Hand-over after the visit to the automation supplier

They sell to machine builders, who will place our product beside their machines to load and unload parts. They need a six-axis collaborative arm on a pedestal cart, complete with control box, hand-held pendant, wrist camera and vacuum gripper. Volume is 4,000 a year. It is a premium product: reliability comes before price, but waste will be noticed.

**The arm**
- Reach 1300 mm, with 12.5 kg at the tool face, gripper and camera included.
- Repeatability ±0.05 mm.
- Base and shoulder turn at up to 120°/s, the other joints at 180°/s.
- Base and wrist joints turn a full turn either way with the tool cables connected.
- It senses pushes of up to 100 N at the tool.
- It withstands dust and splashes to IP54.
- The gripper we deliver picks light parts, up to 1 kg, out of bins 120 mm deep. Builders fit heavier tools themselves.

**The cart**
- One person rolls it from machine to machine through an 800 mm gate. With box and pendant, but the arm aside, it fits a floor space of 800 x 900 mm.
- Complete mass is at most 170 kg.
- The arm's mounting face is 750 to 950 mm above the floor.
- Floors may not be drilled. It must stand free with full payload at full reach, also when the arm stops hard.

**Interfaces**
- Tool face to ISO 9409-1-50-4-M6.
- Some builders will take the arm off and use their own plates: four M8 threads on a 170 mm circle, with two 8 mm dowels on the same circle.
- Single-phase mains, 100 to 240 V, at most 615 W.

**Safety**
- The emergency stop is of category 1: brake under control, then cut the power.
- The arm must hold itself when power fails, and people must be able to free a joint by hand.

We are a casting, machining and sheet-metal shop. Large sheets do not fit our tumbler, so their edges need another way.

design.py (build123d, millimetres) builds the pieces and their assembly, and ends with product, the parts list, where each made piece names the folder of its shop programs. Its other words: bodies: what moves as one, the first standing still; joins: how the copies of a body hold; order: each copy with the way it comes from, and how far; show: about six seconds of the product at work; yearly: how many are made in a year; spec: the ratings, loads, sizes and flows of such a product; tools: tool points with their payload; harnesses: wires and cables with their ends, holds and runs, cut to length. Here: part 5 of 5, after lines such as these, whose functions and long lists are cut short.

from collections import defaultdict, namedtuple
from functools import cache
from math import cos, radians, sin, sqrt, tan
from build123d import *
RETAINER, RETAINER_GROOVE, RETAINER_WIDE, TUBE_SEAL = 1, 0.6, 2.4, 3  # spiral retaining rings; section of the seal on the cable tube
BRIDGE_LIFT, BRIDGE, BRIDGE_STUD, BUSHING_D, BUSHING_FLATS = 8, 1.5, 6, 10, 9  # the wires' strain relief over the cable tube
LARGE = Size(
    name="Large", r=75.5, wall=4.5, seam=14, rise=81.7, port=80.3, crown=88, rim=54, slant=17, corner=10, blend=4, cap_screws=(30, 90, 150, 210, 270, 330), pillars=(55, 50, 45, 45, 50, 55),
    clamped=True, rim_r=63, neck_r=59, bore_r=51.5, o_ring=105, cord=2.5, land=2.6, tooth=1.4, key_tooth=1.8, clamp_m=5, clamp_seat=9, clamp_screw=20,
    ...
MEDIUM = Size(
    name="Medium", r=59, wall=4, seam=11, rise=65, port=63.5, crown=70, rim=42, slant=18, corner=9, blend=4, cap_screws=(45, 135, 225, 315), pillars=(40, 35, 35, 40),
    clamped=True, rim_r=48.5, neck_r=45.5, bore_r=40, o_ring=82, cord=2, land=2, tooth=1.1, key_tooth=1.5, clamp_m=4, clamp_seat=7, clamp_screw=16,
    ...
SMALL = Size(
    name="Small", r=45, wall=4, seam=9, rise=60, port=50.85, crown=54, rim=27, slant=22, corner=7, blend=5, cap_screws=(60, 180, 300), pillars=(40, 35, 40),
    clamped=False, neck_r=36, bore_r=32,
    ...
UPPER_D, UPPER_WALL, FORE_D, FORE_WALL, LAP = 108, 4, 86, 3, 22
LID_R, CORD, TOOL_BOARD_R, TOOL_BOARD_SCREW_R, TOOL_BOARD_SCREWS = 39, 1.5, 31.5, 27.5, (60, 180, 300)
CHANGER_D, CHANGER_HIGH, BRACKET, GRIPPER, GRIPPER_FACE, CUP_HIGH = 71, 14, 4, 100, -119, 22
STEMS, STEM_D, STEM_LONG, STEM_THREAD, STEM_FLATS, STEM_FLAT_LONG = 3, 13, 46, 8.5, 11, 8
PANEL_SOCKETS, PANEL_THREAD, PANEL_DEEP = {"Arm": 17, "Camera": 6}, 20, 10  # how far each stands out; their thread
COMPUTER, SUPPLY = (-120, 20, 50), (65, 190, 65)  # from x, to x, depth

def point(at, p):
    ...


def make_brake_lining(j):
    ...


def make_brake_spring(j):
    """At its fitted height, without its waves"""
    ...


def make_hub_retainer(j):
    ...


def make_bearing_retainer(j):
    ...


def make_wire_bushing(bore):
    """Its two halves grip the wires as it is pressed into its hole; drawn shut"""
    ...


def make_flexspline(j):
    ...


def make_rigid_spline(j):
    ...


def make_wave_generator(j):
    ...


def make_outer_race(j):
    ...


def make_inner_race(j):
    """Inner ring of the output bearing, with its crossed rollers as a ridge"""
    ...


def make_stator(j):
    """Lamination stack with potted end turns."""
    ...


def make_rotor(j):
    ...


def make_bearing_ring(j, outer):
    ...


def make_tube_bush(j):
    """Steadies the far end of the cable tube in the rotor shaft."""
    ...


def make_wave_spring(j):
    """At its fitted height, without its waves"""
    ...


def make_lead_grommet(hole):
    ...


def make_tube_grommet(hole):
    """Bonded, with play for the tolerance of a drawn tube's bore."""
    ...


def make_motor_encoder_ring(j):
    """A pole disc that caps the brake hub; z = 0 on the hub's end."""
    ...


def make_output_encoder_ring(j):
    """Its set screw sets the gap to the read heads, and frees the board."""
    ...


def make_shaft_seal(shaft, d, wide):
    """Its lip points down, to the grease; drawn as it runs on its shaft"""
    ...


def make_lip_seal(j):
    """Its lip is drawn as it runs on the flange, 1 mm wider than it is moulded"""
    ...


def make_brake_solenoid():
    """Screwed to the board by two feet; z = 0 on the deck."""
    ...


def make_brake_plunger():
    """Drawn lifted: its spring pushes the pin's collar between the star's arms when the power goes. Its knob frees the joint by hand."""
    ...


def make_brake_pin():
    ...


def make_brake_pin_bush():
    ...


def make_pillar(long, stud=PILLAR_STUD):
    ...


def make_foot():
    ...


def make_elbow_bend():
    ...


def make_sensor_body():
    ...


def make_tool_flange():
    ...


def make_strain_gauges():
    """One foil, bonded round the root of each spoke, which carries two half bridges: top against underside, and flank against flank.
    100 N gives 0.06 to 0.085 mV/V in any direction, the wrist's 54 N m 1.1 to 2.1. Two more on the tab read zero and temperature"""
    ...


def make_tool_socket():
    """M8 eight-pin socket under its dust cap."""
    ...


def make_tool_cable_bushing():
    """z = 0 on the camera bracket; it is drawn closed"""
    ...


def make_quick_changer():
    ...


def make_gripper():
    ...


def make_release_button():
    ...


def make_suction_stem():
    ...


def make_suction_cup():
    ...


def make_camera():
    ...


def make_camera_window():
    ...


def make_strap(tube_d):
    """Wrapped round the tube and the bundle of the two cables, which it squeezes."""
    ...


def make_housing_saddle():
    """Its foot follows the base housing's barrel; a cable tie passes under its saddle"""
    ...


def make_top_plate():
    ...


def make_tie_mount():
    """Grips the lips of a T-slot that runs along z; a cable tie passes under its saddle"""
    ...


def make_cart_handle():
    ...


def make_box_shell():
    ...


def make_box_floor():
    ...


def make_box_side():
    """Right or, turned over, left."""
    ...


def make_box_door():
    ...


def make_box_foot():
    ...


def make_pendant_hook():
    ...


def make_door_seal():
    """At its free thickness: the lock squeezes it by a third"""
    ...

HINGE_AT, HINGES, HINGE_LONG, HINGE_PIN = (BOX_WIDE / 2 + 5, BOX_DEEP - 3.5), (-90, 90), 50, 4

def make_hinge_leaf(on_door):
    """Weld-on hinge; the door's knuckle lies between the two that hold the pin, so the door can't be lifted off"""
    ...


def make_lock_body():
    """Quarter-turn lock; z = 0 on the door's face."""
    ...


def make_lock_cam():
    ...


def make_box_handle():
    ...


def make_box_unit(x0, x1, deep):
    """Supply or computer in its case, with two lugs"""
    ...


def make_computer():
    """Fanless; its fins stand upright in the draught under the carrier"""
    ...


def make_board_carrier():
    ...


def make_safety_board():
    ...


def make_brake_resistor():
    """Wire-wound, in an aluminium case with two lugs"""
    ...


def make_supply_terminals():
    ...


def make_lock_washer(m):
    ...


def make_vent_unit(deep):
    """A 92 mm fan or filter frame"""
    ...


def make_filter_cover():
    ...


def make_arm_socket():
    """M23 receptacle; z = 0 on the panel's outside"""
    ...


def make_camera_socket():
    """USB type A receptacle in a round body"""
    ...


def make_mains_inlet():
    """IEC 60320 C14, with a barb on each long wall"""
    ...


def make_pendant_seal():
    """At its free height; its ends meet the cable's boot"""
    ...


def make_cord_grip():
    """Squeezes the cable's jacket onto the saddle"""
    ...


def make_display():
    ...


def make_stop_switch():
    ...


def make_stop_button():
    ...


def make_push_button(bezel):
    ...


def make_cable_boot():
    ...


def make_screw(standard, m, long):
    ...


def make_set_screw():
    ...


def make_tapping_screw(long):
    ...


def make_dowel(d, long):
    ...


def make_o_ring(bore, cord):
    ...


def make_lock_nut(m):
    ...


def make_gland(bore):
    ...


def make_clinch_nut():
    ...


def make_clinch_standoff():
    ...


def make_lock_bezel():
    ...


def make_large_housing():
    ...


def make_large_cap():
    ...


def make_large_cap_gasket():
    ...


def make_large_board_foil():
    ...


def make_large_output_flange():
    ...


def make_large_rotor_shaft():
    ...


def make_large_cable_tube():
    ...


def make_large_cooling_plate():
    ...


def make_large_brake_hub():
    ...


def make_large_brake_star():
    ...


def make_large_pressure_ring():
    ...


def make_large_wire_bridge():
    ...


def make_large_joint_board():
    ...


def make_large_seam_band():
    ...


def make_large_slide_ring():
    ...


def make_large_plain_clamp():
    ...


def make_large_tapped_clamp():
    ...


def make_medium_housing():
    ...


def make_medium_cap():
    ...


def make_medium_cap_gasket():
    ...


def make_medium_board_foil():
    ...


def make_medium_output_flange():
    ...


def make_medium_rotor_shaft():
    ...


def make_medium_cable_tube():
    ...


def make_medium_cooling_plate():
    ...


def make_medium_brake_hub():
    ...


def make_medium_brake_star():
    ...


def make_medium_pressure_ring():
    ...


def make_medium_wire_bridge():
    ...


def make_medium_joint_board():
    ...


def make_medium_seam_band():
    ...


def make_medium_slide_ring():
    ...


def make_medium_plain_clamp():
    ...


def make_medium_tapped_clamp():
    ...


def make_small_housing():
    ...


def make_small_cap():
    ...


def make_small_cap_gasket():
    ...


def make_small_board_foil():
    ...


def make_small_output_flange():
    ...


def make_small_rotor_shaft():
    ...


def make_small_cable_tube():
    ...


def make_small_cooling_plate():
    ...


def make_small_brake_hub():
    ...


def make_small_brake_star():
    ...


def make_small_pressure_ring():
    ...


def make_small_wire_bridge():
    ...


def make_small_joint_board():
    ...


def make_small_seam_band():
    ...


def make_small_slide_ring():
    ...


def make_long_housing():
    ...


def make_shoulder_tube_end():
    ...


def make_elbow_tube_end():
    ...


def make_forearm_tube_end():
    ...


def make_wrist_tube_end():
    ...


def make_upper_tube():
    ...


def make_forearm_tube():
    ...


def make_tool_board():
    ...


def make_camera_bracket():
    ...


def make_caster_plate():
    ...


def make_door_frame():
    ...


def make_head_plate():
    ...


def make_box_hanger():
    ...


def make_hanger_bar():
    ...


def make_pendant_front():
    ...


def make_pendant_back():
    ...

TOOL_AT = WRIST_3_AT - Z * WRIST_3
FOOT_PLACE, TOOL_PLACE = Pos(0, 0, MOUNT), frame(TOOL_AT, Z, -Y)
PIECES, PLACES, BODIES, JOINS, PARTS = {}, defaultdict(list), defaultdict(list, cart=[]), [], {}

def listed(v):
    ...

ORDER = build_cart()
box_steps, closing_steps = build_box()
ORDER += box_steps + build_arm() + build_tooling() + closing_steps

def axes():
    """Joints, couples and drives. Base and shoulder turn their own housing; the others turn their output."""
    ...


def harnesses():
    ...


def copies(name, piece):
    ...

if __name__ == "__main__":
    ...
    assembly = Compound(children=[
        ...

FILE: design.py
        *copies("Caster plate", make_caster_plate()),  # Caster plate
        *copies("Cart handle", make_cart_handle()),  # Cart handle
        *copies("Box hanger", make_box_hanger()),  # Box hanger
        *copies("Countersunk screw M8x25", make_screw("ISO10642", 8, 25)),  # Countersunk screw M8x25
        *copies("Tie mount", make_tie_mount()),  # Tie mount
        *copies("Head plate", make_head_plate()),  # Head plate
        *copies("Top plate", make_top_plate()),  # Top plate
        *copies("Dowel 8x20", make_dowel(8, 20)),  # Dowel 8x20
        *copies("Box shell", make_box_shell()),  # Box shell
        *copies("Box floor", make_box_floor()),  # Box floor
        *copies("Box side", make_box_side()),  # Box side
        *copies("Box foot", make_box_foot()),  # Box foot

        *copies("Box door", make_box_door()),  # Box door
        *copies("Pendant hook", make_pendant_hook()),  # Pendant hook
        *copies("Door frame", make_door_frame()),  # Door frame
        *copies("Hinge pin leaf", make_hinge_leaf(False)),  # Hinge pin leaf
        *copies("Hinge door leaf", make_hinge_leaf(True)),  # Hinge door leaf
        *copies("Dowel 4x50", make_dowel(HINGE_PIN, HINGE_LONG)),  # Dowel 4x50
        *copies("Clinch nut M4", make_clinch_nut()),  # Clinch nut M4
        *copies("Box handle", make_box_handle()),  # Box handle
        *copies("Socket screw M6x12", make_screw("ISO4762", 6, 12)),  # Socket screw M6x12
        *copies("Fan", make_vent_unit(25)),  # Fan
        *copies("Button screw M4x10", make_screw("ISO7380", 4, 10)),  # Button screw M4x10
        *copies("Air filter", make_vent_unit(12)),  # Air filter
        *copies("Filter cover", make_filter_cover()),  # Filter cover
        *copies("Box lock washer", make_lock_washer(6)),  # Box lock washer
        *copies("Arm socket", make_arm_socket()),  # Arm socket
        *copies("Camera socket", make_camera_socket()),  # Camera socket
        *copies("Mains inlet", make_mains_inlet()),  # Mains inlet
        *copies("Lock nut M20", make_lock_nut(PANEL_THREAD)),  # Lock nut M20
        *copies("Computer", make_computer()),  # Computer
        *copies("Brake resistor", make_brake_resistor()),  # Brake resistor
        *copies("Board carrier", make_board_carrier()),  # Board carrier
        *copies("Clinch standoff", make_clinch_standoff()),  # Clinch standoff
        *copies("Safety board", make_safety_board()),  # Safety board
        *copies("Power supply", make_box_unit(*SUPPLY)),  # Power supply
        *copies("Supply terminals", make_supply_terminals()),  # Supply terminals
        *copies("Button screw M4x8", make_screw("ISO7380", 4, 8)),  # Button screw M4x8
        *copies("Earth lock washer", make_lock_washer(4)),  # Earth lock washer
        *copies("Earth screw", make_screw("ISO7380", 4, 6)),  # Earth screw
        *copies("Gland 9 mm", make_gland(9)),  # Gland 9 mm
        *copies("Gland 6 mm", make_gland(6)),  # Gland 6 mm
        *copies("Gland 7 mm", make_gland(7)),  # Gland 7 mm
        *copies("Lock nut M16", make_lock_nut(16)),  # Lock nut M16
        *copies("Door seal", make_door_seal()),  # Door seal
        *copies("Lock body", make_lock_body()),  # Lock body
        *copies("Lock cam", make_lock_cam()),  # Lock cam
        *copies("Lock bezel", make_lock_bezel()),  # Lock bezel
        *copies("Pendant front", make_pendant_front()),  # Pendant front
        *copies("Pendant back", make_pendant_back()),  # Pendant back
        *copies("Display", make_display()),  # Display
        *copies("Stop switch", make_stop_switch()),  # Stop switch
        *copies("Stop button", make_stop_button()),  # Stop button
        *copies("Power button", make_push_button(1.5)),  # Power button
        *copies("Lock nut M22", make_lock_nut(22)),  # Lock nut M22
        *copies("Cable boot", make_cable_boot()),  # Cable boot
        *copies("Tapping screw", make_tapping_screw(9.5)),  # Tapping screw
        *copies("Short tapping screw", make_tapping_screw(6.5)),  # Short tapping screw
        *copies("Hanger bar", make_hanger_bar()),  # Hanger bar
        *copies("Pendant seal", make_pendant_seal()),  # Pendant seal
        *copies("Cord grip", make_cord_grip()),  # Cord grip
        *copies("Freedrive button", make_push_button(1)),  # Freedrive button
        *copies("Foot", make_foot()),  # Foot
        *copies("Socket screw M8x35", make_screw("ISO4762", 8, 35)),  # Socket screw M8x35
        *copies("Large housing", make_large_housing()),  # Large housing
        *copies("Large flexspline", make_flexspline(LARGE)),  # Large flexspline
        *copies("Large outer race", make_outer_race(LARGE)),  # Large outer race
        *copies("Large wave generator", make_wave_generator(LARGE)),  # Large wave generator
        *copies("Large rigid spline", make_rigid_spline(LARGE)),  # Large rigid spline
        *copies("Large inner race", make_inner_race(LARGE)),  # Large inner race
        *copies("Large stator", make_stator(LARGE)),  # Large stator
        *copies("Large rotor", make_rotor(LARGE)),  # Large rotor
        *copies("Large rotor shaft", make_large_rotor_shaft()),  # Large rotor shaft
        *copies("Large tube bush", make_tube_bush(LARGE)),  # Large tube bush
        *copies("Bearing 6805 inner ring", make_bearing_ring(LARGE, False)),  # Bearing 6805 inner ring
        *copies("Bearing 6805 outer ring", make_bearing_ring(LARGE, True)),  # Bearing 6805 outer ring
        *copies("Large wave spring", make_wave_spring(LARGE)),  # Large wave spring
        *copies("Large cooling plate", make_large_cooling_plate()),  # Large cooling plate
        *copies("Lead grommet 9 mm", make_lead_grommet(9)),  # Lead grommet 9 mm
        *copies("Pillar 55 mm", make_pillar(55)),  # Pillar 55 mm
        *copies("Pillar 50 mm", make_pillar(50)),  # Pillar 50 mm
        *copies("Pillar 45 mm", make_pillar(45)),  # Pillar 45 mm
        *copies("Pillar 8 mm", make_pillar(BRIDGE_LIFT, BRIDGE_STUD)),  # Pillar 8 mm
        *copies("Wire bushing 3.5 mm", make_wire_bushing(LARGE.wires_d)),  # Wire bushing 3.5 mm
        *copies("Wire bushing 3 mm", make_wire_bushing(SMALL.wires_d)),  # Wire bushing 3 mm
        *copies("Socket screw M3x12", make_screw("ISO4762", 3, 12)),  # Socket screw M3x12
        *copies("Socket screw M2x5", make_screw("ISO4762", 2, 5)),  # Socket screw M2x5
        *copies("Large brake hub", make_large_brake_hub()),  # Large brake hub
        *copies("Large brake star", make_large_brake_star()),  # Large brake star
        *copies("Large brake lining", make_brake_lining(LARGE)),  # Large brake lining
        *copies("Large pressure ring", make_large_pressure_ring()),  # Large pressure ring
        *copies("Large brake spring", make_brake_spring(LARGE)),  # Large brake spring
        *copies("Large hub retainer", make_hub_retainer(LARGE)),  # Large hub retainer
        *copies("Large bearing retainer", make_bearing_retainer(LARGE)),  # Large bearing retainer
        *copies("Large input seal", make_shaft_seal(LARGE.journal, *LARGE.input_seal)),  # Large input seal
        *copies("Large tube seal", make_shaft_seal(LARGE.track_d, LARGE.tube_d + 2 * TUBE_SEAL, TUBE_SEAL)),  # Large tube seal
        *copies("Large wire bridge", make_large_wire_bridge()),  # Large wire bridge
        *copies("Large motor encoder ring", make_motor_encoder_ring(LARGE)),  # Large motor encoder ring
        *copies("Large output encoder ring", make_output_encoder_ring(LARGE)),  # Large output encoder ring
        *copies("Set screw", make_set_screw()),  # Set screw
        *copies("Large board foil", make_large_board_foil()),  # Large board foil
        *copies("Large joint board", make_large_joint_board()),  # Large joint board
        *copies("Brake solenoid", make_brake_solenoid()),  # Brake solenoid
        *copies("Brake plunger", make_brake_plunger()),  # Brake plunger
        *copies("Brake pin", make_brake_pin()),  # Brake pin
        *copies("Brake pin bush", make_brake_pin_bush()),  # Brake pin bush
        *copies("O ring 105x2.5", make_o_ring(LARGE.o_ring, LARGE.cord)),  # O ring 105x2.5
        *copies("O ring 82x2", make_o_ring(MEDIUM.o_ring, MEDIUM.cord)),  # O ring 82x2
        *copies("Large lip seal", make_lip_seal(LARGE)),  # Large lip seal
        *copies("Large output flange", make_large_output_flange()),  # Large output flange
        *copies("Large cable tube", make_large_cable_tube()),  # Large cable tube
        *copies("Tube grommet 16 mm", make_tube_grommet(16)),  # Tube grommet 16 mm
        *copies("Button screw M3x8", make_screw("ISO7380", 3, 8)),  # Button screw M3x8
        *copies("Socket screw M5x35", make_screw("ISO4762", 5, 35)),  # Socket screw M5x35
        *copies("Large slide ring", make_large_slide_ring()),  # Large slide ring
        *copies("Large tapped clamp", make_large_tapped_clamp()),  # Large tapped clamp
        *copies("Large plain clamp", make_large_plain_clamp()),  # Large plain clamp
        *copies("Socket screw M5x20", make_screw("ISO4762", 5, 20)),  # Socket screw M5x20
        *copies("Large seam band", make_large_seam_band()),  # Large seam band
        *copies("Shoulder tube end", make_shoulder_tube_end()),  # Shoulder tube end
        *copies("Elbow tube end", make_elbow_tube_end()),  # Elbow tube end
        *copies("Upper tube", make_upper_tube()),  # Upper tube
        *copies("Medium housing", make_medium_housing()),  # Medium housing
        *copies("Medium flexspline", make_flexspline(MEDIUM)),  # Medium flexspline
        *copies("Medium outer race", make_outer_race(MEDIUM)),  # Medium outer race
        *copies("Medium wave generator", make_wave_generator(MEDIUM)),  # Medium wave generator
        *copies("Medium rigid spline", make_rigid_spline(MEDIUM)),  # Medium rigid spline
        *copies("Medium inner race", make_inner_race(MEDIUM)),  # Medium inner race
        *copies("Medium stator", make_stator(MEDIUM)),  # Medium stator
        *copies("Medium rotor", make_rotor(MEDIUM)),  # Medium rotor
        *copies("Medium rotor shaft", make_medium_rotor_shaft()),  # Medium rotor shaft
        *copies("Medium tube bush", make_tube_bush(MEDIUM)),  # Medium tube bush
        *copies("Bearing 6804 inner ring", make_bearing_ring(MEDIUM, False)),  # Bearing 6804 inner ring
        *copies("Bearing 6804 outer ring", make_bearing_ring(MEDIUM, True)),  # Bearing 6804 outer ring
        *copies("Medium wave spring", make_wave_spring(MEDIUM)),  # Medium wave spring
        *copies("Medium cooling plate", make_medium_cooling_plate()),  # Medium cooling plate
        *copies("Pillar 40 mm", make_pillar(40)),  # Pillar 40 mm
        *copies("Pillar 35 mm", make_pillar(35)),  # Pillar 35 mm
        *copies("Medium brake hub", make_medium_brake_hub()),  # Medium brake hub
        *copies("Medium brake star", make_medium_brake_star()),  # Medium brake star
        *copies("Medium brake lining", make_brake_lining(MEDIUM)),  # Medium brake lining
        *copies("Medium pressure ring", make_medium_pressure_ring()),  # Medium pressure ring
        *copies("Medium brake spring", make_brake_spring(MEDIUM)),  # Medium brake spring
        *copies("Medium hub retainer", make_hub_retainer(MEDIUM)),  # Medium hub retainer
        *copies("Medium bearing retainer", make_bearing_retainer(MEDIUM)),  # Medium bearing retainer
        *copies("Medium input seal", make_shaft_seal(MEDIUM.journal, *MEDIUM.input_seal)),  # Medium input seal
        *copies("Medium tube seal", make_shaft_seal(MEDIUM.track_d, MEDIUM.tube_d + 2 * TUBE_SEAL, TUBE_SEAL)),  # Medium tube seal
        *copies("Medium wire bridge", make_medium_wire_bridge()),  # Medium wire bridge
        *copies("Medium motor encoder ring", make_motor_encoder_ring(MEDIUM)),  # Medium motor encoder ring
        *copies("Medium output encoder ring", make_output_encoder_ring(MEDIUM)),  # Medium output encoder ring
        *copies("Medium board foil", make_medium_board_foil()),  # Medium board foil
        *copies("Medium joint board", make_medium_joint_board()),  # Medium joint board
        *copies("Medium lip seal", make_lip_seal(MEDIUM)),  # Medium lip seal
        *copies("Medium output flange", make_medium_output_flange()),  # Medium output flange
        *copies("Medium cable tube", make_medium_cable_tube()),  # Medium cable tube
        *copies("Tube grommet 12 mm", make_tube_grommet(12)),  # Tube grommet 12 mm
        *copies("Socket screw M4x30", make_screw("ISO4762", 4, 30)),  # Socket screw M4x30
        *copies("Medium tapped clamp", make_medium_tapped_clamp()),  # Medium tapped clamp
        *copies("Medium plain clamp", make_medium_plain_clamp()),  # Medium plain clamp
        *copies("Socket screw M4x16", make_screw("ISO4762", 4, 16)),  # Socket screw M4x16
        *copies("Medium seam band", make_medium_seam_band()),  # Medium seam band
        *copies("Medium slide ring", make_medium_slide_ring()),  # Medium slide ring
        *copies("Elbow bend", make_elbow_bend()),  # Elbow bend
        *copies("Forearm tube end", make_forearm_tube_end()),  # Forearm tube end
        *copies("Wrist tube end", make_wrist_tube_end()),  # Wrist tube end
        *copies("Forearm tube", make_forearm_tube()),  # Forearm tube
        *copies("Long housing", make_long_housing()),  # Long housing
        *copies("Small flexspline", make_flexspline(SMALL)),  # Small flexspline
        *copies("Small outer race", make_outer_race(SMALL)),  # Small outer race
        *copies("Small wave generator", make_wave_generator(SMALL)),  # Small wave generator
        *copies("Small rigid spline", make_rigid_spline(SMALL)),  # Small rigid spline
        *copies("Small inner race", make_inner_race(SMALL)),  # Small inner race
        *copies("Small stator", make_stator(SMALL)),  # Small stator
        *copies("Small rotor", make_rotor(SMALL)),  # Small rotor
        *copies("Small rotor shaft", make_small_rotor_shaft()),  # Small rotor shaft
        *copies("Small tube bush", make_tube_bush(SMALL)),  # Small tube bush
        *copies("Bearing 6803 inner ring", make_bearing_ring(SMALL, False)),  # Bearing 6803 inner ring
        *copies("Bearing 6803 outer ring", make_bearing_ring(SMALL, True)),  # Bearing 6803 outer ring
        *copies("Small wave spring", make_wave_spring(SMALL)),  # Small wave spring
        *copies("Small cooling plate", make_small_cooling_plate()),  # Small cooling plate
        *copies("Lead grommet 7 mm", make_lead_grommet(7)),  # Lead grommet 7 mm
        *copies("Small brake hub", make_small_brake_hub()),  # Small brake hub
        *copies("Small brake star", make_small_brake_star()),  # Small brake star
        *copies("Small brake lining", make_brake_lining(SMALL)),  # Small brake lining
        *copies("Small pressure ring", make_small_pressure_ring()),  # Small pressure ring
        *copies("Small brake spring", make_brake_spring(SMALL)),  # Small brake spring
        *copies("Small hub retainer", make_hub_retainer(SMALL)),  # Small hub retainer
        *copies("Small bearing retainer", make_bearing_retainer(SMALL)),  # Small bearing retainer
        *copies("Small input seal", make_shaft_seal(SMALL.journal, *SMALL.input_seal)),  # Small input seal
        *copies("Small tube seal", make_shaft_seal(SMALL.track_d, SMALL.tube_d + 2 * TUBE_SEAL, TUBE_SEAL)),  # Small tube seal
        *copies("Small wire bridge", make_small_wire_bridge()),  # Small wire bridge
        *copies("Small motor encoder ring", make_motor_encoder_ring(SMALL)),  # Small motor encoder ring
        *copies("Small output encoder ring", make_output_encoder_ring(SMALL)),  # Small output encoder ring
        *copies("Small board foil", make_small_board_foil()),  # Small board foil
        *copies("Small joint board", make_small_joint_board()),  # Small joint board
        *copies("Small lip seal", make_lip_seal(SMALL)),  # Small lip seal
        *copies("Small output flange", make_small_output_flange()),  # Small output flange
        *copies("Small cable tube", make_small_cable_tube()),  # Small cable tube
        *copies("Tube grommet 10 mm", make_tube_grommet(10)),  # Tube grommet 10 mm
        *copies("Socket screw M3x25", make_screw("ISO4762", 3, 25)),  # Socket screw M3x25
        *copies("Dowel 2.5x6", make_dowel(2.5, 6)),  # Dowel 2.5x6
        *copies("Countersunk screw M3x10", make_screw("ISO10642", 3, 10)),  # Countersunk screw M3x10
        *copies("Small seam band", make_small_seam_band()),  # Small seam band
        *copies("Small slide ring", make_small_slide_ring()),  # Small slide ring
        *copies("Small housing", make_small_housing()),  # Small housing
        *copies("Sensor body", make_sensor_body()),  # Sensor body
        *copies("Tool flange", make_tool_flange()),  # Tool flange
        *copies("O ring 76x1.5", make_o_ring(2 * LID_R - 2, CORD)),  # O ring 76x1.5
        *copies("Strain gauges", make_strain_gauges()),  # Strain gauges
        *copies("Dowel 3x10", make_dowel(3, 10)),  # Dowel 3x10
        *copies("Button screw M4x12", make_screw("ISO7380", 4, 12)),  # Button screw M4x12
        *copies("Tool board", make_tool_board()),  # Tool board
        *copies("Button screw M3x6", make_screw("ISO7380", 3, 6)),  # Button screw M3x6
        *copies("Tool socket", make_tool_socket()),  # Tool socket
        *copies("Large cap gasket", make_large_cap_gasket()),  # Large cap gasket
        *copies("Large cap", make_large_cap()),  # Large cap
        *copies("Cap screw", make_screw("ISO7380", 3, 8)),  # Cap screw
        *copies("Medium cap gasket", make_medium_cap_gasket()),  # Medium cap gasket
        *copies("Medium cap", make_medium_cap()),  # Medium cap
        *copies("Small cap gasket", make_small_cap_gasket()),  # Small cap gasket
        *copies("Small cap", make_small_cap()),  # Small cap
        *copies("Quick changer", make_quick_changer()),  # Quick changer
        *copies("Gripper", make_gripper()),  # Gripper
        *copies("Release button", make_release_button()),  # Release button
        *copies("Camera", make_camera()),  # Camera
        *copies("Camera window", make_camera_window()),  # Camera window
        *copies("Suction cup", make_suction_cup()),  # Suction cup
        *copies("Dowel 6x16", make_dowel(6, 16)),  # Dowel 6x16
        *copies("Suction stem", make_suction_stem()),  # Suction stem
        *copies("Camera bracket", make_camera_bracket()),  # Camera bracket
        *copies("Socket screw M6x16", make_screw("ISO4762", 6, 16)),  # Socket screw M6x16
        *copies("Tool cable bushing", make_tool_cable_bushing()),  # Tool cable bushing
        *copies("Housing saddle", make_housing_saddle()),  # Housing saddle
        *copies("Upper strap", make_strap(UPPER_D)),  # Upper strap
        *copies("Forearm strap", make_strap(FORE_D)),  # Forearm strap
    ])

product = {
    "name": "Collaborative arm on a pedestal cart",
    "yearly": 4000,
    "pieces": PIECES,
    "bodies": BODIES,
    "joins": JOINS,
    **axes(),
    "tools": [{"on": "Tool flange-1", "at": listed(TOOL_AT), "payload_kg": 12.5}],  # the rating includes gripper and camera, which are counted on top here
    "harnesses": harnesses(),
    "order": ORDER,
    "show": [
        {"move": {"shoulder": -8, "elbow": -8, "wrist 1": -16}, "seconds": 1},
        {"move": {"shoulder": 10, "elbow": 0, "wrist 1": 10}, "seconds": 1},
        {"move": {"base": 150, "shoulder": 5, "elbow": 15, "wrist 1": 20, "wrist 2": 35, "wrist 3": -90}, "seconds": 2},
        {"move": {"shoulder": -22, "elbow": 16, "wrist 1": -6, "wrist 2": 0}, "seconds": 1},
        {"move": {"base": 0, "shoulder": 0, "elbow": 0, "wrist 1": 0, "wrist 3": 0}, "seconds": 2},
    ],
    "spec": {"grams": 153600, "volts": 230, "watts": 615, "mates": [["Foot-1", "PCD 170"], ["Tool flange-1", "PCD 50"]],
             "flows": [{"of": "air", "bar": -0.8, "in": listed(point(TOOL_PLACE, (0, 0, GRIPPER_FACE - STEMS * STEM_LONG - CUP_HIGH + 3))),
                        "out": listed(point(TOOL_PLACE, (0, 0, GRIPPER_FACE + 6))), "bore": 2.5}]},
}
